**Kick-off: tabletop ping pong ball launcher**

A consumer sports brand wants a small launcher that serves table tennis balls to a child or beginner practising alone at home. We design and build it under contract, 50,000 a year.

**Play**
- It takes ITTF 40 mm balls of 2.7 g, up to 40.6 mm across, and holds at least 16. The player sees what is left and tops up by hand.
- It stands at one end of a 2.74 m table. Each ball clears the 152.5 mm net and lands on the player's half.
- Balls come singly: at most 18 a minute for beginners, at least 25 for practice.
- Switched off at any moment, it keeps its remaining balls. A jam must not overheat it.

**Size and handling**
- It fits a 220 mm circle, stands under 380 mm high and weighs under 700 g with 16 balls.
- It comes apart without tools for the carton, with no piece over 220 mm tall. Lifted by its top, it stays together.
- It bears 110 N from a hand leaning on the body or top, 20 N on any edge the balls run along, and 50 N from a finger poked in where they leave. Fingers must not reach any gears or belts.
- Indoor use, 100,000 serves.

**Power**
- A built-in 3.7 V cell gives 2 hours a charge, with 1.3 W for the drive. It charges by USB-C.
- The brand supplies a 2.4 GHz handset that pauses the launcher and trims its rate. The launcher must also work without it.

**Cost and making**
- The target is €8 ex works, without balls and handset.
- Our maker is a plastics moulder with hand assembly. It has no unscrewing or collapsing cores, and each line runs one screwdriver setting, so plan on one screw size.

---

## What one serve asks for

A throw at 30° and 5.6 m/s would carry v²·sin 60°/g = 2.8 m without air. Drag brings a light ball down at an estimated 2.3 m, beyond the net at 1.37 m and short of the table's end. The ball then carries ½ × 2.7 g × 5.6² = 42 mJ. That is little energy every two to four seconds, so it can be stored slowly by a small motor.

The hard parts are releasing exactly one ball and holding 16 under 380 mm.

## Main choices

| Question | Chosen | Alternative | Why it loses |
|---|---|---|---|
| Throwing | Spring striker, cocked by a motor | Spinning wheels | They run all the time, and the feed still needs its own motor or gearing; at €8, one motor and one gear train do both jobs |
| Storing | Open spiral | Upright tube | 13 balls above the body stand 520 mm high |
| Making the spiral | Half-turn ramps | One long helix | Its turns overlie each other and cannot leave a straight-pull mould |
| Reduction | Four spur stages of 4.5:1 | Three of 7.4:1 | The last wheel grows from 36 to 59 mm |
| Moving the gate | Spring opens, cam shuts | Cam opens | The motor could drive a finger into the queue |

## Sixteen balls in view

The track runs at 45 mm radius round a 38 mm column and climbs 72 mm a turn. About 46 mm remains between a rim and the next turn's underside at the joints, so a ball goes in from the side. A ball takes about 50° of track. The spiral and funnel hold 17, and three more wait below: about 20.

The column stands 22 mm behind the body's axis, which brings the track over the drop hole at y −23. In the funnel the trough dives at 0.26 mm a degree instead of 0.20, so the queue does not lift the ball at the mouth.

Four identical ramps come from one mould, which serves the cost aim. Their hubs plug together with a key and three sprung catches. An estimated 10 N closes a joint and 16 to 28 N opens it, against a weight of 5.6 N.

## One ball down, the rest held

The gate is a rocker with two fingers. Shut, its lower finger cradles the second ball 44.2 mm from the line of the shot; two 40.6 mm balls need 40.6 mm. After the shot, the cam lets the gate swing 32°. The cradle sinks, the ball rolls to its seat, and the upper finger passes under the third ball. The opening spring gives at most 27 mN m, so a badly placed ball stops the gate without force from the motor.

## Striker and spring

The striker moves 20 mm. Its spring has 0.24 N/mm and 5.5 mm of preload: 1.3 N forward and 0.24 × 25.5 = 6.1 N cocked. When the striker is drawn, the seated ball rolls back about 4 mm to the channel's rear wall. It is therefore struck before the end of travel, after the spring has given ½ × 0.24 × (25.5² − 9.5²) = 67 mJ. The ball needs 42 mJ; impact and friction may take the rest.

Wire stress when cocked is 8 × 6.1 × 10.3/(π × 0.7³) = 466 MPa, or about 510 with the curvature factor. Fewer coils at the same rate would mean thinner wire and more stress, so the spring stays 32 mm long as fitted, and the rod runs back to 98 mm behind the ball's centre. A 3 mm rubber washer stops an empty shot.

## Torque through 410:1

| Axis | Needed | Available |
|---|---|---|
| Cocking gear | At most 6.1 N × 12 mm = 73 mN m, plus about 6 for the gate rubbing | 0.7 mN m × 410 × 0.9⁴ = 188 mN m; about 260 at the current limit |
| Cocking pin, jammed | 260/7.5 = 35 N at the lug, late in the draw where its lever is short, and 14 N at the teeth, at worst added | 3 mm steel over 10.9 mm: 50 MPa |
| Gate | Spring torque of 27 mN m | The cam closes it after the shot and before the next draw, when the cocking gear's 188 mN m are free for it |

The first three stages have module 0.5. The last has 0.8: the lug sweeps a 14 mm radius, and on module 0.5 the next pin would stand only 13.75 mm away. At 6,000 and 12,000 rpm the launcher serves 14.6 and 29 balls a minute.

## Pieces and their moulds

At 50,000 a year every shaped plastic piece is injection moulded.

| Pieces | Material | What the process asks |
|---|---|---|
| Base, collar | ABS | Straight pull, about 2 mm walls, cored posts |
| Front and rear shell | ABS | Split at the side seams so that the waist releases; plain slides for screw holes |
| Funnel, ramps, top ramp | PP, which lets catches flex | Ramps leave along the column on a helical parting |
| Channel, two case halves, cell strap | ABS | Straight pull; leaning faces where mould halves meet |
| Pinion, compound gears, striker, gate | Acetal | Low friction, small gates |
| Cocking gear | PA6, against acetal partners | Cam hollowed from behind |
| Springs | Spring steel | Coiled |
| Washer, cell pad | NBR, foam | Die-cut |
| Board | FR4 | Etched, placed and soldered |

Motor, cell, switches, connectors, steel pins, rubber feet and screws are bought. All 21 screws are 2.6 × 8 mm. Deep wells in the base bring the screw heads up to the bosses, so no long screw is needed.

## Power, parking and leads

Two hours at 0.37 A, logic included, take 0.74 Ah; the cell has 0.8 Ah. A three-position slide switch gives off, slow and fast without the handset, whose receiver belongs on the board but, like charger, controller and motor driver, is not drawn.

A park switch touched by the gate keeps the supply on after "off" until the gate is shut. It does so for only about 5 s, so a jammed launcher also goes dead. The driver limits a stall to 0.51 A.

Three leads run from the cell to one plug. Five run from motor and park switch to another, down the outside of the gear case. Clips keep both sets clear of balls and gears.

## Assembly and service

1. Pins, motor, striker, gate, park switch and gears go sideways into the left case half. The right half closes it with four screws.
2. Board, cell, gear case and channel go onto the base, and the plugs go in. The mechanism can be test-fired here.
3. Shells and collar are joined, lowered over it and held by four screws from below.
4. The user adds funnel and spiral.

For service, those four screws free the whole housing. Their wells stay open beside the feet.

## Check against the brief

| Target | Verdict |
|---|---|
| 40 to 40.6 mm balls | Met in the passages: the narrowest is 43 mm. With play, the held ball may clear a shot one by only 0.3 mm (estimate); to be tested, and the cradle raised if they touch |
| 16 balls, visible | Met: about 20 |
| Over the net, onto the far half | To be tested |
| At most 18, at least 25 a minute | 14.6 and 29 by calculation at 3.7 V; to be tested with the cell full and nearly flat. 25 needs about 3.2 V, so the supply must cut off there or the gearing be faster |
| 220 mm circle, 380 mm high | Met: 198 and 341 mm; a ball at the very top reaches about 355 |
| 700 g loaded | Met by estimate: about 575 g |
| Packs under 220 mm | Met: the body is 190 mm |
| Lifted by its top | To be tested; weakest catch estimate 16 N against 5.6 N |
| 110, 20 and 50 N | Not shown: stresses in collar, ramps and channel have to be worked out, then tested. A ramp's rim may sink 5 mm under 20 N; if that frees a joint or a ball, trough and lugs must be thicker |
| No fingers in gears | Met: closed case, whose slit for the gate is 4 mm wide |
| 2 hours, 1.3 W drive | 0.8/0.37 = 2.16 h with a new cell, to be tested; if ageing takes the spare 8%, a larger cell is needed. Drive met at 3.7 V × 0.35 A = 1.3 W |
| USB-C; handset optional | Charging socket and slide switch provided; charger and receiver have yet to be laid out on the board, and the handset link tested |
| Off holds balls, jam stays cool | To be tested |
| 100,000 serves | To be tested; motor brushes run 114 h at the slow rate, which their maker has to confirm |
| €8 | Not costed; bought parts, moulding and assembly must be priced before release. One motor, one ramp mould and one screw serve it |
| Mould and screw limits | Met: 21 equal screws; straight pulls, plain slides, and 0.2 mm catch notches that strip off the core |

These weak spots stay open:
- A lone ball running down the empty spiral can jump the rim, so it is filled from the bottom up. The rim must be higher, unless the buyer agrees to that rule.
- Very rough or sticky balls may wedge at the gate or bridge the funnel; both must be reshaped if ITTF balls do so in trials.
- Ball speed and aim are fixed, so balls that land wrong call for another main spring or channel angle.
- A hand on the front rim, outside the rubber feet, tips the body until the skirt lands, 2 mm down. Feet further out would lessen this; the buyer has yet to be asked.

design.py (build123d, millimetres) builds the pieces and their assembly, and ends with product, the parts list, where each made piece names the folder of its shop programs. Its other words: bodies: what moves as one, the first standing still; joins: how the copies of a body hold; joints: a tree, each at 0 in the pose drawn; after: joints that move first; holds_by: the pair that keeps a setting, or hand, or load; loose: taken away before the rest moves; stops: copies that meet at the end of a range; couples: gears, screws, belts and cables; followers: pushed along until they touch; springs: their two ends; cables: drawn only; order: each copy with the way it comes from, and how far; show: about six seconds of the product at work; prop: only held or worked on; yearly: how many are made in a year; spec: the ratings, loads, sizes and flows of such a product; turn: leaves its place by turning; drives: what moves each axis; tools: tool points with their payload. Part 1 of 2:

FILE: design.py
"""Tabletop ping pong ball launcher: a spiral magazine over a motor-cocked spring striker."""
import math

from build123d import *


BALL_D = 40  # ITTF ball
BALL_R = BALL_D / 2
WALL = 2  # base, shells and collar
DRAFT = 0.6  # degrees, on hidden walls and bosses
SLOPE = math.tan(math.radians(DRAFT))
WINDOW_LEAN, STEP_LEAN = 3, 5  # degrees, where a mould's halves shut on each other: in windows, and at steps of the parting
WINDOW_SLOPE, STEP_SLOPE = (math.tan(math.radians(lean)) for lean in (WINDOW_LEAN, STEP_LEAN))


def polar(centre, radius, angle):
    return centre[0] + radius * math.cos(math.radians(angle)), centre[1] + radius * math.sin(math.radians(angle))


# Tapping screws, ST2.6 x 8, and their bosses
SCREW_D, SCREW_L, SCREW_HEAD_D, SCREW_HEAD_H = 2.6, 8, 4.9, 2.1
PILOT_D, CLEAR_D, BOSS_D, PILOT_DEPTH = 2.1, 2.9, 5.5, 8.5

# Base
FOOT_R, SKIRT_Z0, SKIRT_R, SKIRT_Z = 99, 2, 81.7, 29.3
SKIRT_MID = (89.5, 15)  # radius and height on the skirt's hollow flank
FLOOR_Z, FLOOR_R, TRAY_R = 3, 74.5, 76.7  # underside of the sunken floor, and the tray's radius below and above
FLOOR_TOP = FLOOR_Z + WALL
LIP_Z = 32  # top of the lip that centres the shells
SHELL_SCREWS = [(sx * 38, sy * 54) for sy in (-1, 1) for sx in (-1, 1)]
RUBBER_D, RUBBER_H = 10, 3
RUBBER_FEET = [polar((0, 0), 62, a) for a in range(45, 360, 90)]

# Shells
BAND_R, BAND_Z, BAND_STEP = 78.4, 38, 0.6
SHELL_R, SHELL_Z = 68.6, 127
WAIST = [(BAND_R - BAND_STEP, BAND_Z), (72.7, 53), (69, 73), (67.8, 100), (SHELL_R, SHELL_Z)]
PORT_W, PORT_H, PORT_Z, PORT_ROUND = 46, 59, 89.5, 1.4
LAP, LAP_T = 2, 0.95  # lap joint along the side seams
EDGE_LAND, EDGE_RELIEF = 0.3, 6  # top and bottom edge bear on their outer land, and fall away inside it by so many degrees
SHELL_BOSS_H = 10
SHELL_GATE, GATE_LAND_W = (3.5, 1.1), 9  # each shell's flat gate, on a level land in the middle of its top edge
TAB_W, TAB_Z = 11, 124.5  # tabs that carry the collar
PANEL_W, PANEL_Y, PANEL_Z, PANEL_T = 32, 77.2, 36.9, 1.2  # flat for socket and switch at the rear

# Collar
RIM_R, RIM_Z, COLLAR_MID = 76.5, 160.5, (71.3, 142)
DECK_R, DECK_Z = 62, 143.5
DECK_RIBS, DECK_RIB_H, RIB_T = (0, 55, 125, 180), 4, 1.2
DECK_SCREWS = [polar((0, 0), 45, a) for a in (210, 330, 90)]
RELIEF_W, RELIEF_H, RELIEF_LAND = 7, 0.9, 0.45  # two pockets in the bottom edge clear the stubs of the shells' gates

# Spiral: left-handed, in half turns
COLUMN = (0, 22)
HUB_R, RISE, CAP_H, CAP_DISC_D = 19, 36, 19, 19
SPIGOT_R, SPIGOT_H, SLIP = 17, 13, 0.06
CONE = math.tan(math.radians(0.8))  # spigots and spout enter a matching taper, and stop on a shoulder
# Three springy catches on each spigot click into notches in the next hub: about 10 N on and 16 to 28 N off, three times the machine's weight or more
CATCH_ANGLES, CATCH_W, CATCH_SLIT, CATCH_TIP, BARB, BARB_Z = (30, 150, 270), 6.4, 1.65, 1.2, 0.35, 1.6
NOTCH = 0.2  # shallow enough to strip from the core; the barbs press on their floors
KEY_W, KEY_T = 3, 0.8
SOCKET_Z, JOINT_ANGLE, RAMPS, TOP_SPAN, END_SLOPE = 177, 204, 4, 67, 0.26
CLIMB = RISE / 180  # mm a degree
TRACK_R, TROUGH_R, TROUGH_WALL, TROUGH_LIFT = 45, 22.5, 1.5, 1  # the trough's arc has its centre TROUGH_LIFT above the rim
# A ramp's wall is thickest where the webs between its inner holes carry it: degrees round the trough from the hub, and wall
KEEL_T = 2.7
RAMP_WALLS = [(22, 2.2), (56, 3), (90, KEEL_T), (130, 2)]
LIP_R, LIP_T, JOINT_GAP = 72, 2.4, 0.3  # the gap is in degrees
HOLE_START, TOP_HOLE_START, HOLE_STEP = 28.5, 22, 41
HOLES = [(58, 16, 7), (32.5, 9, 5.5)]  # radius from the column, half length, half width
HOLE_ROUND = 0.5  # on the lower edge of the outer holes, which meet the wall at a slant
STEP_LAND, STEP_SKEW = 0.5, 4  # the parting steps down this far past a trough's high end, and so many degrees more toward the rim
TONGUE_ROOT, TONGUE = 3.5, 3  # degrees that the lugs reach back and across a joint

# Funnel
DROP = (COLUMN[0], COLUMN[1] - TRACK_R)
SPOUT_R, SPOUT_BORE_R, SLEEVE_H, SLEEVE_PLAY = 23.2, 21.6, 5, 0.25
SPOUT_Z = 115
BOWL_Z, BOWL_TOP, BOWL_R, BOWL_TOP_R, BOWL_SHIFT = 154, 182, 24.4, 26, 5
FUNNEL_CLIMB = 0.26  # the trough dives here, so that the queue does not lift the ball at the mouth
FUNNEL_END, FUNNEL_TILT = 272, (5, -1.3, 0)  # the rim dips toward the front
RIB_R, RIB_ANGLE, RIB_LEAN = 2.6, 242, 1.8
RIB_AT = polar(DROP, SPOUT_R, RIB_ANGLE)
SLEEVE = [(DROP, SPOUT_R + SLEEVE_PLAY), (RIB_AT, RIB_R + SLEEVE_PLAY)]  # the hole in the deck, and its notch
FUNNEL_FOOT_ANGLE, FUNNEL_FOOT_W = JOINT_ANGLE + 8, 6  # a foot under the trough's high end
SPOUT_SLOT_W, SPOUT_SLOT_Z = 5, 132  # way for the gate's upper finger

# Ball path, as (y, z)
SHOT_ANGLE = 30
SEAT, WAITING = (-46.8, 74.4), (-21.8, 111)  # the waiting ball stays out of the shot, also where it has rolled forward against the spout
QUEUE_R, QUEUE_SINK, FUNNEL_SINK = 46, 1.65, 1.4  # the queue presses its balls a little outward
QUEUE_TOUCH = 6  # a ball touches the sloping trough so many degrees uphill of its centre


def shot(back, up):
    """(y, z) of a point so far behind the seated ball, along the shot, and so far above it."""
    return polar(polar(SEAT, back, -SHOT_ANGLE), up, 90 - SHOT_ANGLE)


# Launch channel
CHANNEL_R, CHANNEL_WALL, CHANNEL_TOP, CHANNEL_REAR = 21.5, 1.8, 99, -4.3
CHANNEL_MOUTH = [(70.8, 45), (66.5, 72), (65.2, CHANNEL_TOP + 1)]  # follows the shell
RAIL_X, RAIL_T, RAIL_REACH, RAIL_NOSE_R = 10, 1.2, 12.2, 1
APRON_Z, APRON_R, APRON_T, LIP_ARC, LIP_H = 77, 21, 1.6, 24, 0.9  # the crescent at the mouth, and its lip between the rails
# The sloping back wall stops the seated ball 4 behind its seat while the striker is drawn; it has a slot for striker and gate
CHUTE_BACK, CHUTE_SLOT_W, CHUTE_SLOT_Y = 23.5, 9.2, -31.5
FEED_ANGLE = 53.5  # the back wall's slope
LANDING = shot(-4.3, 0)  # a fed ball comes down just ahead of the striker, and rolls back to it
FEED_L = math.dist(LANDING, WAITING)
CHANNEL_FEET = [((-11, -42), 39), ((11, -42), 39), ((0, -57), 45)]  # place and height

# Gear train: four stages of 10:45 make 410:1, so 6000 rpm serve a ball every 4.1 s
# The fine meshes keep a contact ratio of 1 until their centres open by 0.25; bores, pins and moulding together open them by 0.21 at most
PINION_TEETH, WHEEL_TEETH, FINE, COARSE, SHIFT = 10, 45, 0.5, 0.8, 0.3
STAGE = WHEEL_TEETH / PINION_TEETH
FINE_CENTRES, COARSE_CENTRES = (m * (PINION_TEETH + WHEEL_TEETH) / 2 for m in (FINE, COARSE))
COCK_BACK, COCK_UP = 64, 15
TRAIN_ANGLES = (-5, 70, 95, 95)  # from each axis to the next faster one
COCK_AT = shot(COCK_BACK, COCK_UP)
GEAR3_AT = polar(COCK_AT, COARSE_CENTRES, TRAIN_ANGLES[0])
GEAR2_AT = polar(GEAR3_AT, FINE_CENTRES, TRAIN_ANGLES[1])
GEAR1_AT = polar(GEAR2_AT, FINE_CENTRES, TRAIN_ANGLES[2])
MOTOR_AT = polar(GEAR1_AT, FINE_CENTRES, TRAIN_ANGLES[3])
LUG_X, CAM_X, COCK_WHEEL_X, COCK_WHEEL_W = 7.5, 11, 14, 4
WHEEL_W, WHEEL_STEP, GEAR3_WHEEL_X, END_PLAY = 2, 2.7, 18.5, 0.2
GEAR2_WHEEL_X, GEAR1_WHEEL_X = GEAR3_WHEEL_X + WHEEL_STEP, GEAR3_WHEEL_X + 2 * WHEEL_STEP
FINE_PINION_W, COARSE_PINION_W, MOTOR_PINION_W = WHEEL_STEP + END_PLAY, GEAR3_WHEEL_X - COCK_WHEEL_X + END_PLAY, 4
LUG_R, LUG_D, HUB_D = 12, 4, 6.4
CAM_BASE_R, CAM_NOSE_R, CAM_DWELL, CAM_WALL = 4.6, 4, 145, 1.8  # the dwell holds the gate shut until the shot is fired
LUG_PARKED, GATE_OPEN = 166, 265  # where the lug stands before a draw, and how far it turns from there to the middle of the gate's open time
GEAR_PIN_D, GEAR_PIN_L, MAIN_PIN_D, MAIN_PIN_L = 2, 20, 3, 30  # ISO 2338
PIN_SLIP, GEAR_PLAY, RUNNING = 0.04, 0.12, 0.15

# Striker, measured back from the seated ball's centre
ROD_D, ROD_END, STROKE, OVERRUN = 8, 98, 20, 0.5
STOP_AT, WASHER_D, WASHER_BORE, WASHER_T = 43.5, 14, ROD_D - 0.4, 3
COLLAR_D, COLLAR_T, SEAT_D = 13, 2, 12
TAB_AT, TAB_T, TAB_UP, TAB_OUT = 55.8, 3, 7.5, 10.2
FIN_L, FIN_T, FIN_OUT, FIN_AHEAD = 6, 2.2, 9, 3  # the slot runs on ahead of the fin: an empty shot squeezes the washer by 0.8 to 1.2
# Main spring: 0.24 N/mm, 1.3 N forward, 6 N and 500 MPa cocked. The striker brings about 60 mJ to the ball, which leaves at about 5.6 m/s
SPRING_D, SPRING_WIRE, SPRING_COILS, SPRING_FITTED, SPRING_FREE = 11, 0.7, 9.5, 32, 37.5
SPRING_AT = TAB_AT + TAB_T
FIN_AT = SPRING_AT - 0.1 - FIN_L
HORN_UP, HORN_T, HORN_H, HORN_BACK = 4.95, 1.5, 14, 6.5  # two sloping horns squeeze the spring as the striker is laid in

# Ball gate: its spring opens it and the cam shuts it, so that it is never forced against the queue
GATE_AT, GATE_W, ARM_W, GATE_SWING, GATE_OVERRUN = (3, 80), 3.2, 3, 32, 1.2
CRADLE_FROM, CRADLE_TO = -75, -94  # round the waiting ball
FINGER_R, FINGER_FROM, FINGER_TO = 48, 75, 93  # round the pivot; it passes over the waiting ball and under the next
PADDLE_ANGLE, PADDLE_KNEE, PADDLE_TIP = -122, (-5, 2), (23, 1.1)  # along its face from where the cam holds it shut, and radius
HEEL_R, HEEL_ANGLE, HEEL_D = 9, 45, 4  # the post on which the gate's spring bears
# Gate spring: 0.41 N/mm, 27 mN m with the gate shut and 9 with it open
GATE_SPRING_D, GATE_SPRING_WIRE, GATE_SPRING_COILS, GATE_SPRING_FITTED, GATE_SPRING_FREE = 6, 0.5, 9, 14, 21.5
GATE_SPRING_ANGLE = HEEL_ANGLE + GATE_SWING / 2 - 90
HEEL = polar(GATE_AT, HEEL_R, HEEL_ANGLE)
GATE_SPRING_ENDS = [polar(HEEL, HEEL_D / 2 + length, GATE_SPRING_ANGLE) for length in (0, GATE_SPRING_FITTED)]

# Park switch, a 13 x 6 subminiature microswitch with a long lever: the shut gate presses it, and until then it keeps the supply on for some seconds
PARK_SIZE, PARK_BELOW, PARK_PITCH, PARK_HOLE = (12.8, 6.5, 5.8), 1.5, 6.5, 2
PARK_HINGE, PARK_LEVER, PARK_TAB_PITCH, PARK_TAB_L = (-5.4, 5.3), (17, 0.3, 3.2), 5.08, 3.5
# The lever's slopes. It switches at 5 and its button bottoms at 0, past which the lever springs; the gate's play leaves it between these two
PARK_FREE, PARK_PRESSED, PARK_STOP = 12.5, 1, 0
PARK_R, PARK_TURN = 11.3, -111  # where on the finger's arm the lever's tip bears, and how the switch lies

# Gear case, split at x = 0
CASE_WALL, CASE_LEFT, CASE_RIGHT, CASE_BOTTOM, CASE_TOP = 1.8, -7.3, 29, 20, 109
CASE_CORNER, CASE_FILLET, ROOT_FILLET = 3.5, CASE_WALL / 2, 0.5  # radii of the outline, between floor and wall, and at the roots of ribs
CASE_FRONT, CASE_REAR = STOP_AT - CASE_WALL, SPRING_AT + SPRING_FITTED + CASE_WALL
CASE_OUTLINE = [(-3, CASE_BOTTOM), shot(CASE_REAR, -9.3), shot(CASE_REAR, 7.5), (48, 40), (58, 62), (58, 80),
                (54, CASE_TOP), (0.6, CASE_TOP), (0.6, 96), (-6.7, 81), shot(CASE_FRONT, 8), shot(CASE_FRONT, -10)]
BUSH_D, BUSH_L = 13, 2  # backs the front wall where the striker is stopped
EAR_SIDES, EAR_R, EAR_LEFT, EAR_RIGHT, DOWEL_D, DOWEL_H, DOWEL_PLAY = (3, 5, 6, 11), 3.3, 2.8, 8, 4.2, 1, 0.06
CASE_SCREWS = [(-15, 3), (-15, 20), (36.7, 11.5)]
FLANGE_Z, FLANGE_T = CASE_BOTTOM + 0.5, 2
MOTOR_D, MOTOR_FLATS, MOTOR_L, MOTOR_CAP, MOTOR_SHAFT_D, MOTOR_SHAFT_L = 20.1, 15.1, 25, 5, 2, 9  # size 130
MOTOR_BOSS_D, MOTOR_BOSS_H, MOTOR_TAB_X, MOTOR_TAB_L = 6.1, 1.6, 6.6, 3
MOTOR_X, MOTOR_TURN, CUP_X, YOKE_X = CASE_LEFT + MOTOR_L, TRAIN_ANGLES[3] - 90, 10, 13.5
LEAD_CLIP_AT, DRIVE_LEADS = (51, 68), 5

# Cell and its strap
CELL_AT, CELL_L, CELL_W, CELL_T, PAD_T = (-45, 4), 41.5, 30, 7, 1
PAD_SIZE, PAD_CORNER = (CELL_W - 4, CELL_L - 9), 2
STRAP_Z, STRAP_SPAN, STRAP_W = FLOOR_TOP + PAD_T + CELL_T + 0.8, 40, 9
STRAP_SCREWS = [(CELL_AT[0] + s * STRAP_SPAN / 2, CELL_AT[1]) for s in (-1, 1)]
FLOOR_CLIP_AT, LEAD_D = (CELL_AT[0], 36), 1  # the clips pinch their leads side by side

# Board, in its own coordinates
BOARD_Y, BOARD_W, BOARD_D, BOARD_T, BOARD_CORNER = 64, 56, 23.6, 1.6, (10, 6)
BOARD_HOLES = [(-23.5, 0), (23.5, 0)]
BOARD_Z = SKIRT_Z + 0.6  # a plug's grip of 12.35 x 6.5 clears the skirt
BOARD_TOP = BOARD_Z + BOARD_T
POSTS = [*((at, FLANGE_Z) for at in CASE_SCREWS), *(((x, y + BOARD_Y), BOARD_Z) for x, y in BOARD_HOLES)]  # in the base, with their heights
USB_AT, USB_W, USB_H, USB_L = (-8, 9.6), 8.94, 3.26, 6.8  # USB Type-C receptacle
USB_LEGS = [(sx * 4.32, y) for sx in (-1, 1) for y in (-3, 0.8)]
SWITCH_AT, SWITCH_SIZE, SWITCH_LEG_X = (9, 9.4), (10.6, 4.4, 4.4), 5.1
SWITCH_STEP, SWITCH_PINS = 2, 4  # off, slow and fast
SWITCH_TRAVEL = 2 * SWITCH_STEP
LAMP_X = 0
CELL_SOCKET_AT, MOTOR_SOCKET_AT, PH_PITCH, PH_H = (-22.5, -8), (-11.5, -8), 2, 6  # JST PH

UP = (Align.CENTER, Align.CENTER, Align.MIN)
DOWN = (Align.CENTER, Align.CENTER, Align.MAX)
ACROSS = Plane.YZ.location  # lays a piece's x, y, z along the product's y, z, x


def taper(at, z0, z1, r0, r1=None, mode=Mode.ADD):
    """An upright cylinder or cone, r0 at z0 and r1 at z1."""
    (low, r_low), (high, r_high) = sorted([(z0, r0), (z1, r0 if r1 is None else r1)])
    with Locations((*at, low)):
        if r_low == r_high:
            Cylinder(r_low, high - low, align=UP, mode=mode)
        else:
            Cone(r_low, r_high, high - low, align=UP, mode=mode)


def boss(at, root, tip, radius, mode=Mode.ADD):
    """A drafted boss or core pin that has this radius at its tip."""
    taper(at, root, tip, radius + abs(tip - root) * SLOPE, radius, mode)


def pilot(at, mouth, depth):
    """A screw's pilot hole with its lead-in; a negative depth runs upward."""
    taper(at, mouth, mouth - depth, PILOT_D / 2, mode=Mode.SUBTRACT)
    taper(at, mouth, mouth - math.copysign(0.3, depth), PILOT_D / 2 + 0.3, PILOT_D / 2, Mode.SUBTRACT)


def turned(points, at=(0, 0)):
    """The solid of a (radius, z) outline about an upright axis."""
    with BuildPart() as solid:
        with BuildSketch(Plane.XZ):
            Polygon(*points, align=None)
        revolve(axis=Axis.Z)
    return solid.part.moved(Location(at))


# ---------------------------------------------------------------- body

def make_base():
    with BuildPart() as base:
        with BuildSketch(Plane.XZ) as section:
            with BuildLine():
                flank = ThreePointArc((FOOT_R, SKIRT_Z0 + 0.8), SKIRT_MID, (SKIRT_R, SKIRT_Z))
                tray = Polyline(flank @ 1, (SKIRT_R - 2.4, SKIRT_Z), (TRAY_R + 1.6, LIP_Z), (TRAY_R, LIP_Z), (FLOOR_R, FLOOR_TOP), (0, FLOOR_TOP),
                                (0, FLOOR_Z), (FLOOR_R + 1.8, FLOOR_Z), (TRAY_R + 1.6, SKIRT_Z - WALL), (SKIRT_R - 1.3, SKIRT_Z - WALL))
                under = ThreePointArc(tray @ 1, (SKIRT_MID[0] - 2.3, SKIRT_MID[1]), (FOOT_R - 2, SKIRT_Z0))
                Polyline(under @ 1, (FOOT_R, SKIRT_Z0), flank @ 0)
            make_face()
            for corner, radius in (((FLOOR_R, FLOOR_TOP), 0.8), ((FLOOR_R + 1.8, FLOOR_Z), 2.6), ((TRAY_R + 1.6, SKIRT_Z - WALL), 0.6), ((SKIRT_R - 1.3, SKIRT_Z - WALL), 0.6)):
                fillet(section.vertices().sort_by_distance(corner)[0], radius)
        revolve(axis=Axis.Z)
        with Locations((0, SKIRT_R, SKIRT_Z)):  # the lip gives way to the board
            Box(BOARD_W + 4, 40, 10, align=UP, mode=Mode.SUBTRACT)
        # wells for the screws that go up into shells and channel
        for at, top, nest in [*((p, LIP_Z, 0) for p in SHELL_SCREWS), *((p, z, 0.8) for p, z in CHANNEL_FEET)]:
            taper(at, FLOOR_TOP, top + nest, 6.1, 5.4)
            taper(at, FLOOR_Z, top - WALL, 4.3, 3.6, Mode.SUBTRACT)
            taper(at, top - WALL, top, CLEAR_D / 2, mode=Mode.SUBTRACT)
            if nest:
                taper(at, top, top + nest, BOSS_D / 2 + 0.1, BOSS_D / 2 + 0.4, Mode.SUBTRACT)
        # hollow posts under gear case and board
        for at, top in POSTS:
            boss(at, FLOOR_TOP, top - PILOT_DEPTH, 4.1)
            boss(at, top - PILOT_DEPTH, top, BOSS_D / 2)
            boss(at, FLOOR_Z, top - PILOT_DEPTH - WALL, 2.4, Mode.SUBTRACT)
            pilot(at, top, PILOT_DEPTH)
        for at in STRAP_SCREWS:
            boss(at, FLOOR_TOP, STRAP_Z, BOSS_D / 2)
            pilot(at, STRAP_Z, PILOT_DEPTH)
        with BuildSketch(Plane.XY.offset(FLOOR_TOP)):  # ribs round the cell
            with Locations(CELL_AT):
                with GridLocations(CELL_W + 2.6, 24, 2, 2):
                    Rectangle(1.2, 10)
                with Locations((0, -CELL_L / 2 - 1.3)):
                    Rectangle(16, 1.2)
        extrude(amount=3)
        with BuildSketch(Plane.XY.offset(FLOOR_TOP)):  # clip for the cell's leads
            with Locations(FLOOR_CLIP_AT):
                with GridLocations(3 * LEAD_D + 1.2, 0, 2, 1):
                    Rectangle(1.4, 5)
        extrude(amount=7, taper=1)
        for at in RUBBER_FEET:
            taper(at, FLOOR_Z, SKIRT_Z0, RUBBER_D / 2 + 1.5)
            taper(at, FLOOR_Z, SKIRT_Z0, RUBBER_D / 2 + 0.3, mode=Mode.SUBTRACT)
        taper((0, 0), FLOOR_Z, SKIRT_Z0, 4)  # pad for the sprue
    return base.part


def shell_strip(inner, outer):
    """The shell's section between two depths under its outside; an outer depth of 0 is the outside itself, with its band."""
    with BuildSketch() as strip:
        with BuildLine():
            ends = []
            for depth in (inner, outer):
                waist = Spline(*[(r - depth, z) for r, z in WAIST])
                step = [(BAND_R, BAND_Z)] if depth == 0 else []
                band = Polyline(waist @ 0, *step, (SKIRT_R - 0.1 - depth, SKIRT_Z))
                ends.append((waist @ 1, band @ 1))
            for a, b in zip(*ends):
                Line(a, b)
        make_face()
    return Plane.XZ * strip.sketch


def shell_room(depth):
    """All that lies within the shell's wall at this depth."""
    with BuildPart() as room:
        with BuildSketch(Plane.XZ):
            with BuildLine():
                waist = Spline(*[(r - depth, z) for r, z in WAIST])
                Polyline(waist @ 1, (0, SHELL_Z), (0, SKIRT_Z), (SKIRT_R - 0.1 - depth, SKIRT_Z), waist @ 0)
            make_face()
        revolve(axis=Axis.Z)
    return room.part


def shell_boss_cores(side):
    """The pilot holes in a shell's bottom bosses, and the pockets that keep those bosses thin."""
    with BuildPart() as cores:
        for x, y in SHELL_SCREWS:
            if y * side > 0:
                taper((x, y), LIP_Z, LIP_Z + PILOT_DEPTH, PILOT_D / 2)
                taper((x, y), LIP_Z, LIP_Z + 0.3, PILOT_D / 2 + 0.3, PILOT_D / 2)
                with BuildSketch(Plane.XY.offset(LIP_Z)):
                    with Locations((x, y + side * 13.8)):
                        SlotOverall(22, 3.5, rotation=90)
                extrude(amount=PILOT_DEPTH, taper=1)
    return cores.part


def shell_fittings(side):
    """Screw bosses and collar tabs of the front (-1) or rear (1) shell, run out to its wall."""
    with BuildPart() as fittings:
        for x, y in SHELL_SCREWS:
            if y * side > 0:
                with BuildSketch(Plane.XY.offset(LIP_Z)):
                    with Locations((x, y)):
                        Circle(BOSS_D / 2)
                        Polygon((-BOSS_D / 2, 0), (BOSS_D / 2, 0), (BOSS_D / 2 + 0.3, side * 22), (-BOSS_D / 2 - 0.3, side * 22), align=None)
                extrude(amount=SHELL_BOSS_H + 1, dir=(0, 0, 1))
        split(bisect_by=Plane.XY.rotated((side, 0, 0)).moved(Pos(0, side * SHELL_SCREWS[-1][1], LIP_Z + SHELL_BOSS_H)), keep=Keep.BOTTOM)
        for x, y in DECK_SCREWS:
            if y * side > 0:
                reach = math.sqrt(SHELL_R ** 2 - x ** 2) - abs(y) + 3
                with BuildSketch(Plane.XZ.offset(-y - side * reach)):  # a channel that tapers from the wall to the screw
                    with Locations((x, TAB_Z)):
                        Polygon((-6, 0.3), (-6, -10), (-4.2, -10), (-4.2, -WALL - 0.3), (4.2, -WALL - 0.3), (4.2, -10), (6, -10), (6, 0.3), align=None)
                with BuildSketch(Plane.XZ.offset(-y + side * 4.5)):
                    with Locations((x, TAB_Z)):
                        half = TAB_W / 2
                        Polygon((-half, -0.04), (-half, -3), (-4.5, -3), (-4.5, -WALL + 0.04), (4.5, -WALL + 0.04), (4.5, -3), (half, -3), (half, -0.04), align=None)
                loft(ruled=True)
                taper((x, y), TAB_Z - WALL - 1, TAB_Z + 1, CLEAR_D / 2, mode=Mode.SUBTRACT)
        if side > 0:
            with Locations((0, PANEL_Y - PANEL_T, SKIRT_Z)):
                Box(PANEL_W + 2 * PANEL_T, 10, PANEL_Z + PANEL_T + 0.2 - SKIRT_Z, align=(Align.CENTER, Align.MIN, Align.MIN))
        add(shell_room(WALL / 2), mode=Mode.INTERSECT)
        add(shell_boss_cores(side), mode=Mode.SUBTRACT)
    return fittings.part


def edge_reliefs():
    with BuildPart() as reliefs:
        for radius, z, inward in ((SKIRT_R - 0.1 - EDGE_LAND, SKIRT_Z, 1), (SHELL_R - EDGE_LAND, SHELL_Z, -1)):
            add(turned([(radius, z), polar((radius, z), -3, -inward * EDGE_RELIEF), (radius - 3, z - inward), (radius, z - inward)]))
        with Locations((0, 0, SHELL_Z)):
            Box(GATE_LAND_W, 2 * SKIRT_R, 4, mode=Mode.SUBTRACT)
    return reliefs.part


def both_seams(strip):
    return [*strip.faces(), *strip.rotate(Axis.Z, 180).faces()]


def make_front_shell():
    with BuildPart() as shell:
        revolve(shell_strip(WALL, 0).rotate(Axis.Z, 180), Axis.Z, 180)
        with BuildSketch(Plane.XZ):
            with Locations((0, PORT_Z)):
                SlotOverall(PORT_H, PORT_W, rotation=90)
        extrude(amount=SKIRT_R, mode=Mode.SUBTRACT)
        outside = max(shell.faces().filter_by(GeomType.REVOLUTION), key=lambda face: face.area)
        fillet(outside.inner_wires()[0].edges(), PORT_ROUND)
        extrude(both_seams(shell_strip(WALL, WALL - LAP_T)), LAP, dir=(0, 1, 0))
        add(edge_reliefs(), mode=Mode.SUBTRACT)
        add(shell_fittings(-1))
    return shell.part


def panel_openings():
    """Notches for the charging socket and the switch lever, and the lamps' window."""
    with BuildPart() as openings:
        with BuildSketch(Plane.XZ.offset(-PANEL_Y + 4)):
            with Locations((USB_AT[0], BOARD_TOP + USB_H + 0.35)):
                RectangleRounded(USB_W + 0.7, 10, 1, align=(Align.CENTER, Align.MAX))
            with Locations((SWITCH_AT[0], BOARD_TOP + SWITCH_SIZE[2] / 2 + 1.25)):
                RectangleRounded(SWITCH_TRAVEL + 3, 10, 0.5, align=(Align.CENTER, Align.MAX))
            with Locations((LAMP_X, BOARD_TOP + 1.3)):
                Circle(1.2)
        extrude(amount=-12)
    return openings.part


def make_rear_shell():
    with BuildPart() as shell:
        revolve(shell_strip(WALL, 0), Axis.Z, 180)
        extrude(both_seams(shell_strip(WALL + 1, WALL - LAP_T - 0.1)), LAP + 0.2, dir=(0, 1, 0), mode=Mode.SUBTRACT)
        add(edge_reliefs(), mode=Mode.SUBTRACT)
        add(shell_fittings(1))
        with Locations((0, PANEL_Y, PANEL_Z)):
            Box(PANEL_W, 10, 10, align=(Align.CENTER, Align.MIN, Align.MAX), mode=Mode.SUBTRACT)
        with Locations((0, PANEL_Y - PANEL_T, PANEL_Z)):  # the panel is flat inside too, clear of the switch's corner
            Box(PANEL_W, 10, 10, align=(Align.CENTER, Align.MAX, Align.MAX), mode=Mode.SUBTRACT)
        add(panel_openings(), mode=Mode.SUBTRACT)
    return shell.part


def spigot_outline(z):
    """(radius, z) points over the shoulder at z and round the closed spigot, from outside to inside."""
    r, top = SPIGOT_R - SLIP, z + SPIGOT_H
    return [(r, z), (r - (SPIGOT_H - 0.7) * CONE, top - 0.7), (r - 0.8, top), (0, top), (0, top - 1.6), (SPIGOT_R - 1.75, top - 1.6), (SPIGOT_R - 1.55, z - 0.3)]


def key(play):
    with BuildPart() as bar:
        with BuildSketch():
            Rectangle(2 * (KEY_T + play), KEY_W + 2 * play)
        extrude(amount=SPIGOT_H - 1.5 + 5 * play, taper=1)
    return bar.part


def radial_bar(width, z0, z1, lean=1):
    """A bar across the spigot's wall on +x, this wide at z0, and wider toward z1 by this lean a side."""
    with BuildPart() as bar:
        with BuildSketch(Plane.XY.offset(z0)):
            with Locations((SPIGOT_R, 0)):
                Rectangle(7, width)
        extrude(amount=z1 - z0, taper=-lean)
    return bar.part


def catch_window(hub):
    """The way up through a hub of this height by which the core frees a catch and forms its barb; z = 0 is the shoulder."""
    top, width = SPIGOT_H - 1.6, CATCH_W + 2 * CATCH_SLIT
    foot = SPIGOT_R + BARB + 0.02 + (BARB_Z + BARB) * WINDOW_SLOPE  # it just takes in the barb's crest
    sides = radial_bar(width, top, 0, WINDOW_LEAN) + radial_bar(width + 2 * top * WINDOW_SLOPE, 0, -hub, DRAFT)
    return sides & turned([(0, top), (foot - top * WINDOW_SLOPE, top), (foot, 0), (foot + hub * SLOPE, -hub), (0, -hub)])


def barb_ring(height):
    """A barb's section turned all round: an 18 degree lead-in above, and below it a 45 degree flank that lets go."""
    root, crest = SPIGOT_R - 0.15, SPIGOT_R + height
    return turned([(root, BARB_Z + 2.4), (crest, BARB_Z + 1.95 - 3 * height), (crest, BARB_Z + height), (root, BARB_Z - 0.15)])


def spigot_fittings(shoulder, hub):
    """The key and the catches of a spigot whose shoulder lies at this place."""
    leaf = radial_bar(CATCH_W, CATCH_TIP, SPIGOT_H, WINDOW_LEAN)
    gap, barb = catch_window(hub) - leaf, barb_ring(BARB) & leaf
    add(key(0).moved(shoulder * Rot(0, 0, 180) * Pos(SPIGOT_R, 0, 0)))
    for angle in CATCH_ANGLES:
        add(gap.moved(shoulder * Rot(0, 0, angle)), mode=Mode.SUBTRACT)
        add(barb.moved(shoulder * Rot(0, 0, angle)))


SOCKET_TOP = Location((*COLUMN, SOCKET_Z), JOINT_ANGLE)


def make_collar():
    socket_foot = HUB_R + (SOCKET_Z - DECK_Z) * SLOPE
    with BuildPart() as collar:
        with BuildSketch(Plane.XZ) as section:
            with BuildLine():
                flare = ThreePointArc((SHELL_R, SHELL_Z), COLLAR_MID, (RIM_R, RIM_Z))
                rim = Line(flare @ 1, (RIM_R - 1.8, RIM_Z))
                inside = ThreePointArc(rim @ 1, (COLLAR_MID[0] - 1.9, COLLAR_MID[1]), (SHELL_R - 1.7, SHELL_Z + WALL))
                Polyline(inside @ 1, (DECK_R + 0.6, SHELL_Z + WALL), (DECK_R, DECK_Z), (0, DECK_Z), (0, DECK_Z - WALL), (DECK_R - 1.8, DECK_Z - WALL), (DECK_R - 1.2, SHELL_Z),
                         (SHELL_R - 4, SHELL_Z), (SHELL_R - 3.9, SHELL_Z - 2), (SHELL_R - 2.7, SHELL_Z - 2), (SHELL_R - 2.2, SHELL_Z + 0.2), flare @ 0)
            make_face()
            for corner, radius in (((DECK_R, DECK_Z), 1.5), ((DECK_R - 1.8, DECK_Z - WALL), 0.6), ((DECK_R + 0.6, SHELL_Z + WALL), 0.8), ((SHELL_R - 1.7, SHELL_Z + WALL), 0.8),
                                   ((SHELL_R - 4, SHELL_Z), 0.7)):
                fillet(section.vertices().sort_by_distance(corner)[0], radius)
            fillet(section.vertices().group_by(Axis.Y)[-1], 0.5)
        revolve(axis=Axis.Z)
        with BuildSketch(Plane.XY.offset(SHELL_Z)):  # reliefs over the shells' gates
            Circle(SHELL_R - RELIEF_LAND)
            Circle(SHELL_R - 2.4, mode=Mode.SUBTRACT)
            Rectangle(RELIEF_W, 2 * SHELL_R, mode=Mode.INTERSECT)
        extrude(amount=RELIEF_H, taper=3, mode=Mode.SUBTRACT)
        # socket for the column
        taper(COLUMN, DECK_Z - WALL, DECK_Z, socket_foot - WALL, mode=Mode.SUBTRACT)
        add(turned([(socket_foot, DECK_Z), (HUB_R, SOCKET_Z), *spigot_outline(SOCKET_Z), (HUB_R - WALL, SOCKET_Z - WALL), (socket_foot - WALL, DECK_Z)], COLUMN))
        fillet(collar.edges().sort_by_distance((socket_foot, COLUMN[1], DECK_Z))[0], WALL / 2)
        fillet(collar.edges().sort_by_distance((SPIGOT_R - 1.75, COLUMN[1], SOCKET_Z + SPIGOT_H - 1.6))[0], 0.8)  # inside the spigot, at the roots of its catches
        spigot_fittings(SOCKET_TOP * Rot(0, 0, 180), SOCKET_Z - DECK_Z + WALL + 1)
        with BuildSketch(Plane.XY.offset(DECK_Z - WALL)):  # ribs under the socket
            with Locations(COLUMN):
                for angle in DECK_RIBS:
                    Rectangle(2 * DECK_R, RIB_T, rotation=angle, align=(Align.MIN, Align.CENTER))
                Circle(HUB_R + 0.3)
                Circle(HUB_R + 0.3 - RIB_T, mode=Mode.SUBTRACT)
            Circle(DECK_R - 1, mode=Mode.INTERSECT)
        extrude(amount=-DECK_RIB_H, taper=1)
        # drop hole with its sleeve, notched for the funnel's rib
        for at, radius in SLEEVE:
            boss(at, DECK_Z - WALL, DECK_Z - SLEEVE_H, radius + 1.5)
        for at, radius in SLEEVE:
            taper(at, DECK_Z - SLEEVE_H, DECK_Z, radius - SLEEVE_H * CONE, radius, Mode.SUBTRACT)
        taper(DROP, DECK_Z - 0.3, DECK_Z, SPOUT_R + SLEEVE_PLAY - 0.1, SPOUT_R + SLEEVE_PLAY + 0.2, Mode.SUBTRACT)
        for at in DECK_SCREWS:  # the pilots come out through the deck
            boss(at, DECK_Z - WALL, TAB_Z, BOSS_D / 2)
            pilot(at, TAB_Z, -PILOT_DEPTH)
            boss(at, DECK_Z, TAB_Z + PILOT_DEPTH, PILOT_D / 2 + 0.2, Mode.SUBTRACT)
    return collar.part


# ---------------------------------------------------------------- spiral

def wound(section, start, end, climb=CLIMB):
    """A (radius, z) section swept up the spiral between two angles, counted clockwise from +x, where z is the section's own."""
    with BuildPart() as solid:
        with BuildLine() as path:
            Helix(360 * climb, (end - start) * climb, TRACK_R, lefthand=True)
        sweep(Plane.XZ * section, path.line, is_frenet=True)
    return solid.part.moved(Location((0, 0, start * climb), -start))


def trough_arc(radius, z):
    """The inner, lowest and outer points of an arc about the trough's centre that ends at height z."""
    half = math.sqrt(radius ** 2 - (TROUGH_LIFT - z) ** 2)
    return (TRACK_R - half, z), (TRACK_R, TROUGH_LIFT - radius), (TRACK_R + half, z)


KEEL = TROUGH_LIFT - TROUGH_R - KEEL_T


def trough_section():
    """The trough with its rolled rim, its ledge on the hub, and the skin below the ledge that gives the hub its draft there."""
    inside, outside = trough_arc(TROUGH_R, 0), trough_arc(TROUGH_R + TROUGH_WALL, -LIP_T)
    with BuildSketch() as section:
        with BuildLine():
            ThreePointArc(*inside)
            Polyline(inside[2], (LIP_R, 0), (LIP_R, -LIP_T), outside[2])
            Spline(outside[0], *(polar((TRACK_R, TROUGH_LIFT), TROUGH_R + wall, 180 + angle) for angle, wall in RAMP_WALLS), outside[2])
            Polyline(outside[0], (HUB_R + 0.5, -LIP_T), (HUB_R + 0.1, -RISE - 2), (HUB_R - 0.8, -RISE - 2), (HUB_R - 0.8, 0), inside[0])
        make_face()
        for corner, radius in (((LIP_R, 0), 1.5), ((LIP_R, -LIP_T), 0.6), (inside[0], 1.5), (inside[2], 1)):
            fillet(section.vertices().sort_by_distance(corner)[0], radius)
    return section.sketch


def trough_fill(radius, top):
    """The trough's arc filled, its sides carried on up to this height."""
    arc = trough_arc(radius, min(top, 0))
    flare = max(top, 0) * TROUGH_LIFT / radius
    with BuildSketch() as section:
        with BuildLine():
            ThreePointArc(*arc)
            Polyline(arc[2], *([(arc[2][0] + flare, top), (arc[0][0] - flare, top)] if top > 0 else []), arc[0])
        make_face()
    return section.sketch


def patch(r0, r1, z0, z1):
    with BuildSketch() as section:
        with Locations((r0, z0)):
            Rectangle(r1 - r0, z1 - z0, align=Align.MIN)
    return section.sketch


# Lugs at a joint, as (radius, radius, z, z): the root under a piece's high end, and the tongue that carries the next piece
JOINT_LUGS = [((TRACK_R - 3, TRACK_R + 3, KEEL - 2, KEEL + KEEL_T - 0.6), (TRACK_R - 2.6, TRACK_R + 2.6, KEEL - 1.8, KEEL - 0.1)),
              ((LIP_R - 4, LIP_R - 0.7, -LIP_T - 2, -LIP_T + 0.5), (LIP_R - 2.9, LIP_R - 1, -LIP_T - 1.8, -LIP_T - 0.1))]


def joint_lugs(end):
    """The lugs of a trough that ends at this angle."""
    lugs = []
    for root, tongue in JOINT_LUGS:
        share = TRACK_R / root[1]
        lugs += [wound(patch(*root), end - TONGUE_ROOT * share, end - JOINT_GAP / 2), wound(patch(*tongue), end - 2 * share, end + TONGUE * share)]
    return lugs


def hub_bore(top):
    """(radius, z) points down the bore to its lead-in."""
    return [*((SPIGOT_R - z * CONE, z) for z in (top, 0.5)), (SPIGOT_R + 0.5, 0)]


def lower_rim(wall):
    """The edges in which a hole's wall meets the trough's underside."""
    return min(Wire.combine(wall.edges().filter_by(GeomType.BSPLINE)), key=lambda rim: rim.bounding_box().min.Z).edges()


def pierced_trough(span, pairs, start, end=None):
    with BuildPart() as trough:
        add(wound(trough_section(), 0, span))
        if end:
            add(end)
        taper((0, 0), -2 * RISE, 0, HUB_R + 0.7, mode=Mode.SUBTRACT)
        with BuildSketch(Plane.XY.offset(-RISE)):
            for k in range(pairs):
                for radius, length, width in HOLES:
                    with PolarLocations(radius, 1, -start - k * HOLE_STEP):
                        Ellipse(width, length)
        extrude(amount=3 * RISE, mode=Mode.SUBTRACT)
        outer_holes = [face for face in trough.faces().filter_by(GeomType.EXTRUSION) if math.hypot(face.center().X, face.center().Y) > TRACK_R]
        fillet([edge for wall in outer_holes for edge in lower_rim(wall)], HOLE_ROUND)
    return trough.part


def keyway_and_notches():
    notch = barb_ring(NOTCH) & radial_bar(CATCH_W + 1, SPIGOT_H, 0)
    add(key(0.1).moved(Pos(SPIGOT_R, 0, 0)), mode=Mode.SUBTRACT)
    for angle in CATCH_ANGLES:
        add(notch.moved(Rot(0, 0, angle + 180)), mode=Mode.SUBTRACT)


def high_step(end):
    """The leaning plane in which the parting steps down past a trough that ends at this angle; its normal points away from the trough."""
    return Plane(Location((0, 0, end * CLIMB), -end) * Location((HUB_R, -STEP_LAND, 0), -STEP_SKEW) * Rot(90 - STEP_LEAN, 0, 0))


def hub_skin():
    return trough_section() & patch(0, HUB_R + 0.6, -100, -1)


def make_ramp():
    span = 180 - JOINT_GAP
    with BuildPart() as run_out:  # the hub's skin follows the parting down its step
        add(wound(hub_skin(), span, span + 15))
        split(bisect_by=high_step(span).offset(0.1), keep=Keep.BOTTOM)
    with BuildPart() as ramp:
        add(pierced_trough(span, 4, HOLE_START, run_out.part))
        with Locations(Location((0, 0, RISE + KEEL - 1), -span) * Rot(-DRAFT, 0, 0) * Pos(HUB_R + 0.6, 0)):  # draft on the high end
            Box(LIP_R, 2, RISE, align=(Align.MIN, Align.MAX, Align.MIN), mode=Mode.SUBTRACT)
        add(turned([(HUB_R, 0), (HUB_R - RISE * SLOPE, RISE), *spigot_outline(RISE), *hub_bore(RISE - WALL)]))
        spigot_fittings(Pos(0, 0, RISE), RISE + 1)
        for lug in joint_lugs(span):
            add(lug)
        keyway_and_notches()
    return ramp.part


def round_end(section, skin=None):
    """The outer half of a trough's section, swung round the track's middle and climbing on, to close the top ramp; the hub's skin runs on under its rim, as far as the parting's step."""
    with BuildPart() as cup:
        if skin:
            reach = LIP_R - TRACK_R + STEP_LAND
            revolve(Plane.XZ * skin, -Axis.Z, 45)
            taper((TRACK_R, 0), 0, -2 * RISE, reach, reach + 2 * RISE * STEP_SLOPE, Mode.INTERSECT)
        revolve(Plane.XZ * (section & patch(TRACK_R, 2 * LIP_R, -100, 10)), Axis((TRACK_R, 0, 0), (0, 0, -1)), 180)
    climbing = Matrix([[1, 0, 0, 0], [0, 1, 0, 0], [0, -END_SLOPE, 1, 0]])
    return cup.part.transform_geometry(climbing).moved(Location((0, 0, TOP_SPAN * CLIMB), -TOP_SPAN))


def make_top_ramp():
    with BuildPart() as ramp:
        with BuildSketch(Plane.XZ) as section:
            Polygon((HUB_R, 0), (HUB_R - 0.4, CAP_H), (CAP_DISC_D / 2, CAP_H), (CAP_DISC_D / 2 - 1, CAP_H + 0.9), (0, CAP_H + 0.9), (0, CAP_H - 0.9),
                    (CAP_DISC_D / 2 - 2, CAP_H - 0.9), (CAP_DISC_D / 2 - 1, CAP_H - 1.8), *hub_bore(CAP_H - 1.8), align=None)
            fillet(section.vertices().sort_by_distance((HUB_R, CAP_H))[0], 1.2)
        revolve(axis=Axis.Z)
        add(pierced_trough(TOP_SPAN, 2, TOP_HOLE_START, round_end(trough_section(), hub_skin())))
        keyway_and_notches()
    return ramp.part


FUNNEL_RIM = Plane((*polar(COLUMN, LIP_R, JOINT_ANGLE), SOCKET_Z)).rotated(FUNNEL_TILT)


def funnel_body(depth, overrun=0):
    """Trough and bowl of the funnel, this deep under their outside."""
    with BuildPart() as body:
        for z, radius, shift in ((BOWL_Z, BOWL_R, 0), (BOWL_TOP, BOWL_TOP_R, BOWL_SHIFT)):
            with BuildSketch(Plane.XY.offset(z)):
                with Locations((DROP[0] + shift, DROP[1])):
                    Circle(radius - depth)
        loft(ruled=True)
        if depth:
            inside = SPOUT_BORE_R + TROUGH_WALL - depth
            flank = [(0, SPOUT_Z - 1), (inside, SPOUT_Z - 1), (inside + (DECK_Z - SPOUT_Z) * CONE, DECK_Z + 1)]
        else:  # a shoulder stands on the deck, and the taper below it slips into the sleeve
            flank = [(0, SPOUT_Z), (SPOUT_R - (DECK_Z - SPOUT_Z) * CONE, SPOUT_Z), (SPOUT_R, DECK_Z), (BOWL_R - 0.2, DECK_Z)]
        add(turned([*flank, (BOWL_R - depth, BOWL_Z), (0, BOWL_Z)], DROP))
        add(wound(trough_fill(TROUGH_R + TROUGH_WALL - depth, 22), JOINT_ANGLE - FUNNEL_END, overrun - JOINT_GAP, FUNNEL_CLIMB).moved(SOCKET_TOP))
    return body.part


def past_funnel_joint():
    return Solid.make_box(LIP_R, 40, 40, Plane((HUB_R - 3, -40, -30))).moved(SOCKET_TOP * Rot(0, 0, JOINT_GAP))


def spout_slot():
    with BuildPart() as slot:
        with BuildSketch(Plane.XY.offset(SPOUT_SLOT_Z)):
            with Locations((DROP[0], DROP[1] + SPOUT_BORE_R + 1)):
                Rectangle(SPOUT_SLOT_W, 4)
        extrude(amount=SPOUT_Z - 2 - SPOUT_SLOT_Z, taper=-WINDOW_LEAN)
    return slot.part


def make_funnel():
    with BuildPart() as lip:
        with BuildSketch(FUNNEL_RIM):
            with BuildLine(mode=Mode.PRIVATE) as middle:
                CenterArc(polar((0, 0), -LIP_R, JOINT_ANGLE), TRACK_R, JOINT_ANGLE - 1, FUNNEL_END - JOINT_ANGLE + 5)
            SlotArc(middle.edge(), 2 * (LIP_R - TRACK_R) + 0.8)
        extrude(amount=LIP_T, dir=-FUNNEL_RIM.z_dir)
        fillet([edge for face in lip.faces().filter_by(GeomType.PLANE) for edge in face.edges()], 1)
    with BuildPart() as funnel:
        add(funnel_body(0, 1))
        for z, out, radius in ((DECK_Z - 3, 0, RIB_R - 0.1), (BOWL_TOP, RIB_LEAN, RIB_R + 0.5)):  # the rib is the funnel's key in the deck
            with BuildSketch(Plane.XY.offset(z)):
                with Locations(polar(RIB_AT, out, RIB_ANGLE)):
                    Circle(radius)
        loft(ruled=True)
        with BuildSketch(Plane.XY.offset(DECK_Z)):
            with Locations(COLUMN), PolarLocations(TRACK_R, 1, FUNNEL_FOOT_ANGLE):
                Rectangle(FUNNEL_FOOT_W, RIB_T - 0.2)
        extrude(amount=BOWL_Z - DECK_Z, taper=-1)
        split(bisect_by=FUNNEL_RIM.offset(-LIP_T / 2), keep=Keep.BOTTOM)
        add(lip.part)
        add(funnel_body(TROUGH_WALL, 3), mode=Mode.SUBTRACT)
        add(past_funnel_joint(), mode=Mode.SUBTRACT)
        taper(COLUMN, DECK_Z, BOWL_TOP + 5, HUB_R + 0.6, mode=Mode.SUBTRACT)
        add(spout_slot(), mode=Mode.SUBTRACT)
        for lug in joint_lugs(-JOINT_GAP):
            add(lug.moved(SOCKET_TOP))
    return funnel.part


# ---------------------------------------------------------------- launch channel

SHOT_WAY = Vector(0, *polar((0, 0), -1, -SHOT_ANGLE))
SHOT_PLANE = Plane((0, *SEAT), x_dir=(1, 0, 0), z_dir=SHOT_WAY)  # square to the shot, its y pointing up
FEED_WAY = (Vector(0, *LANDING) - Vector(0, *WAITING)) / FEED_L


def chute_plane(back):
    return Plane((0, *polar(SEAT, back, FEED_ANGLE - 90)), z_dir=(0, *polar((0, 0), 1, FEED_ANGLE + 90)))


def channel_body(extra):
    """The U and its sloping back wall, so much larger than their inside."""
    radius = CHANNEL_R + extra
    with BuildPart() as body:
        with BuildSketch(SHOT_PLANE):
            with BuildLine():
                floor = CenterArc((0, 0), radius, 181, 178)
                Polyline(floor @ 1, polar(tuple(floor @ 1), 60, 89), polar(tuple(floor @ 0), 60, 91), floor @ 0)
            make_face()
        extrude(amount=50, both=True)
        split(bisect_by=chute_plane(CHUTE_BACK + extra))
        back = body.faces().sort_by(Axis(chute_plane(0).origin, chute_plane(0).z_dir))[0]
        fillet(back.edges().sort_by(Axis.Z)[:-1], CHANNEL_WALL / 2 + extra)
    return body.part


def channel_bounds():
    """The room that the shell and the gear case leave for the channel."""
    with BuildPart() as room:
        add(turned([(0, 0), (CHANNEL_MOUTH[0][0] + CHANNEL_MOUTH[0][1] * STEP_SLOPE, 0), *CHANNEL_MOUTH, (0, CHANNEL_MOUTH[-1][1])]))
        split(bisect_by=Plane.XY.offset(CHANNEL_TOP), keep=Keep.BOTTOM)
        split(bisect_by=Plane((0, CHANNEL_REAR, CHANNEL_TOP), z_dir=(0, -1, -WINDOW_SLOPE)))
    return room.part

def make_channel():
    with BuildPart() as rails:
        for x in (-RAIL_X, 0, RAIL_X):
            near = max(abs(x) - RAIL_T / 2, 0)
            with BuildSketch(Plane.YZ.offset(x)):
                with Locations(Location(shot(-RAIL_REACH, -math.sqrt(BALL_R ** 2 - near ** 2)), -SHOT_ANGLE)):
                    RectangleRounded(50, 5, RAIL_NOSE_R, align=(Align.MIN, Align.MAX))
            extrude(amount=RAIL_T / 2, both=True)
        add(channel_body(CHANNEL_WALL / 2), mode=Mode.INTERSECT)
    with BuildPart() as apron:
        with BuildSketch(Plane.XZ):
            with Locations((0, APRON_Z)):
                Circle(APRON_R)
        extrude(amount=SKIRT_R)
        add(turned([(0, CHANNEL_MOUTH[0][1]), *((r - APRON_T, z) for r, z in CHANNEL_MOUTH), (0, CHANNEL_MOUTH[-1][1])]), mode=Mode.SUBTRACT)
        with BuildSketch(SHOT_PLANE):
            with Locations((0, LIP_ARC + LIP_H - CHANNEL_R)):
                Circle(LIP_ARC)
        extrude(amount=50, both=True, mode=Mode.SUBTRACT)
    with BuildPart() as channel:
        add(channel_body(CHANNEL_WALL))
        for at, z in CHANNEL_FEET:
            taper(at, z, SEAT[1] - 15, BOSS_D / 2, BOSS_D / 2 + 0.35)
            boss(at, z, z + PILOT_DEPTH, PILOT_D / 2 - 0.05, Mode.SUBTRACT)
            pilot(at, z, -1)
        add(channel_body(0), mode=Mode.SUBTRACT)
        add([rails.part, apron.part])
        add(channel_bounds(), mode=Mode.INTERSECT)
        with Locations((0, CHUTE_SLOT_Y, SEAT[1])):
            Box(CHUTE_SLOT_W, 40, 60, align=(Align.CENTER, Align.MIN, Align.CENTER), mode=Mode.SUBTRACT)
    return channel.part


# ---------------------------------------------------------------- gears, striker and gate

def teeth(module, count):
    """Involute teeth of 20 degrees, the first on +x; pinions are shifted out and wheels in."""
    shift = SHIFT if count == PINION_TEETH else -SHIFT
    pressure, pitch = math.radians(20), module * count / 2
    base, tip, root = pitch * math.cos(pressure), pitch + module * (1 + shift), pitch - module * (1.25 - shift)
    thick = module * (math.pi / 2 + 2 * shift * math.tan(pressure) - 0.1)

    def half_angle(radius):
        roll = math.acos(min(base / radius, 1))
        return math.degrees(thick / (2 * pitch) + math.tan(pressure) - pressure - math.tan(roll) + roll)

    start = max(base, root)
    radii = (start, (start + tip) / 2, tip)
    with BuildSketch() as outline:
        with BuildLine():
            for k in range(count):
                middle, step = 360 * k / count, 360 / count
                up = [polar((0, 0), r, middle - half_angle(r)) for r in radii]
                down = [polar((0, 0), r, middle + half_angle(r)) for r in radii]
                gap = [polar((0, 0), r, a) for r, a in ((root, middle + half_angle(root)), (root, middle + step - half_angle(root)), (start, middle + step - half_angle(root)))]
                ThreePointArc(*up)
                Line(up[2], down[2])
                ThreePointArc(*down)
                Polyline(*([down[0], *gap] if base > root else gap[:2]))
        make_face()
    return outline.sketch


def bore(z0, z1, diameter):
    """A gear's bore, with a lead-in at its lower end."""
    taper((0, 0), z0, z1, diameter / 2, mode=Mode.SUBTRACT)
    taper((0, 0), z0, z0 + 0.3, diameter / 2 + 0.2, diameter / 2, Mode.SUBTRACT)


def long_bore(z0, z1, diameter):
    """A bore that two drafted core pins form; it has this diameter where they meet, in its middle."""
    middle = (z0 + z1) / 2
    for end in (z0, z1):
        boss((0, 0), end, middle, diameter / 2, Mode.SUBTRACT)
    taper((0, 0), z0, z0 + 0.3, diameter / 2 + 0.3, diameter / 2, Mode.SUBTRACT)


def compound_gear(module, pinion_width):
    with BuildPart() as gear:
        extrude(teeth(FINE, WHEEL_TEETH), WHEEL_W, dir=(0, 0, 1))
        extrude(teeth(module, PINION_TEETH), pinion_width, dir=(0, 0, -1))
        bore(-pinion_width, WHEEL_W, GEAR_PIN_D + GEAR_PLAY)
    return gear.part


def make_fast_gear():
    return compound_gear(FINE, FINE_PINION_W)


def make_slow_gear():
    return compound_gear(COARSE, COARSE_PINION_W)


def make_motor_pinion():
    with BuildPart() as pinion:
        extrude(teeth(FINE, PINION_TEETH), MOTOR_PINION_W, dir=(0, 0, 1))
        bore(0, MOTOR_PINION_W, MOTOR_SHAFT_D - 0.04)
    return pinion.part


def cam_outline():
    """A long dwell that begins at the lug, on +x, and two straight flanks down to the base circle."""
    flank = math.degrees(math.acos((CAM_BASE_R - CAM_NOSE_R) / LUG_R))
    with BuildSketch() as outline:
        with BuildLine():
            CenterArc((0, 0), LUG_R + CAM_NOSE_R, -CAM_DWELL, CAM_DWELL)
            nose = CenterArc((LUG_R, 0), CAM_NOSE_R, 0, flank)
            base = CenterArc((0, 0), CAM_BASE_R, flank, 360 - CAM_DWELL - 2 * flank)
            tail = CenterArc(polar((0, 0), LUG_R, -CAM_DWELL), CAM_NOSE_R, -CAM_DWELL - flank, flank)
            Line(nose @ 1, base @ 0)
            Line(base @ 1, tail @ 0)
        make_face()
    return outline.sketch


def cam_pocket():
    with BuildSketch() as pocket:
        add(cam_outline())
        offset(amount=-CAM_WALL)
        Circle(HUB_D / 2, mode=Mode.SUBTRACT)
        fillet(pocket.vertices().sort_by_distance((0, 0, 0))[:2], 0.8)
    return pocket.sketch


def make_cocking_gear():
    """The wheel stands on z = 0; below it lies the gate's cam, and on the cam's nose the lug that draws the striker."""
    cam, lug = CAM_X - COCK_WHEEL_X, LUG_X - COCK_WHEEL_X
    with BuildPart() as gear:
        extrude(cam_outline(), -cam, dir=(0, 0, -1))
        chamfer(gear.edges().group_by(Axis.Z)[0], 0.3)
        extrude(teeth(COARSE, WHEEL_TEETH), COCK_WHEEL_W, dir=(0, 0, 1))
        taper((0, 0), WALL, COCK_WHEEL_W, 14.4, 14.6, Mode.SUBTRACT)
        extrude(cam_pocket().moved(Pos(0, 0, WALL)), WALL - cam - CAM_WALL, dir=(0, 0, -1), mode=Mode.SUBTRACT)  # the cam is cored from behind
        boss((LUG_R, 0), cam, lug, LUG_D / 2)
        boss((0, 0), cam, lug, HUB_D / 2)
        taper((0, 0), WALL, COCK_WHEEL_W, HUB_D / 2)
        long_bore(lug, COCK_WHEEL_W, MAIN_PIN_D + RUNNING)
    return gear.part


def make_striker():
    """x runs back from the seated ball's centre, y is up, z points to the cocking gear."""
    rod, washer_back = ROD_D / 2, STOP_AT + WASHER_T
    with BuildPart() as striker:
        with BuildSketch():
            Polygon((BALL_R, 0), (BALL_R, rod - 0.8), (BALL_R + 0.8, rod), (washer_back, rod),
                    (washer_back + 0.02, COLLAR_D / 2), (washer_back + COLLAR_T, COLLAR_D / 2), (washer_back + COLLAR_T + 0.1, rod),  # collar behind the washer
                    (TAB_AT + 0.5, rod), (TAB_AT + 0.6, SEAT_D / 2), (SPRING_AT - 0.02, SEAT_D / 2), (SPRING_AT, rod),  # seat for the spring
                    (ROD_END - 0.6, rod), (ROD_END, rod - 0.6), (ROD_END, 0), align=None)
        revolve(axis=Axis.X)
        with BuildSketch(Plane.XZ):  # the tab that the lug catches
            with Locations((TAB_AT, rod - 1)):
                Rectangle(TAB_T - 0.1, TAB_OUT - rod + 1, align=Align.MIN)
        tab = striker.pending_faces[0]
        extrude(amount=-TAB_UP, taper=0.5)
        extrude(tab, 3, taper=0.5)
        with Locations((FIN_AT, 0, -rod + 1)):  # the fin that keeps it from turning
            Box(FIN_L, FIN_T, FIN_OUT - rod + 1, align=(Align.MIN, Align.CENTER, Align.MAX))
        for side in (-1, 1):  # flutes keep the rod's walls thin
            with BuildSketch(Plane.XZ.offset(side * 1.1)):
                for start, end in ((BALL_R + 2.5, TAB_AT + 0.2), (SPRING_AT + 0.5, ROD_END - 2.5)):
                    with Locations(((start + end) / 2, 0)):
                        RectangleRounded(end - start, 3.2, 0.8)
            extrude(amount=side * COLLAR_D / 2, taper=-1, mode=Mode.SUBTRACT)
    return striker.part


def limb(a, radius_a, b, radius_b):
    """A tapered bar of the gate between two round ends, given in (y, z)."""
    side = math.degrees(math.acos((radius_a - radius_b) / math.dist(a, b)))
    way = math.degrees(math.atan2(b[1] - a[1], b[0] - a[0]))
    with BuildSketch() as bar:
        with BuildLine():
            root, tip = CenterArc(a, radius_a, way + side, 360 - 2 * side), CenterArc(b, radius_b, way - side, 2 * side)
            Line(root @ 1, tip @ 0)
            Line(tip @ 1, root @ 0)
        make_face()
    return bar.sketch


def bow(centre, radius, start, end):
    """A curved bar of the gate."""
    SlotArc(Edge.make_three_point_arc(*[polar(centre, radius, a) for a in (start, (start + end) / 2, end)]), ARM_W)


PADDLE_X, PADDLE_W = CAM_X + END_PLAY, COCK_WHEEL_X - CAM_X - 4 * END_PLAY
CRADLE_R, ARM_ROOT_R = BALL_R + ARM_W / 2, HUB_D / 2 - 0.3
FROM_PIVOT = Pos(*GATE_AT).inverse()


def cradle_arm():
    return limb(GATE_AT, ARM_ROOT_R, polar(WAITING, CRADLE_R, CRADLE_FROM), ARM_W / 2)


def finger_arm():
    return limb(GATE_AT, ARM_ROOT_R, polar(GATE_AT, FINGER_R, FINGER_FROM), ARM_W / 2)


def gate_fingers():
    with BuildSketch() as fingers:
        bow(WAITING, CRADLE_R, CRADLE_FROM, CRADLE_TO)
        bow(GATE_AT, FINGER_R, FINGER_FROM, FINGER_TO)
        add([cradle_arm(), finger_arm(), limb(polar(GATE_AT, HEEL_R - 2, FINGER_FROM), HEEL_D / 2, HEEL, HEEL_D / 2 - 0.3)])
    return fingers.sketch.moved(FROM_PIVOT)


def gate_paddle():
    touch = polar(COCK_AT, LUG_R + CAM_NOSE_R, PADDLE_ANGLE - 90)
    knee, tip = ((polar(polar(touch, along, PADDLE_ANGLE), radius, PADDLE_ANGLE - 90), radius) for along, radius in (PADDLE_KNEE, PADDLE_TIP))
    with BuildSketch() as paddle:
        add([limb(polar(GATE_AT, ARM_ROOT_R - knee[1], 0), knee[1], *knee), limb(*knee, *tip)])  # its root stands clear of the cradle's arm
    return paddle.sketch.moved(FROM_PIVOT)
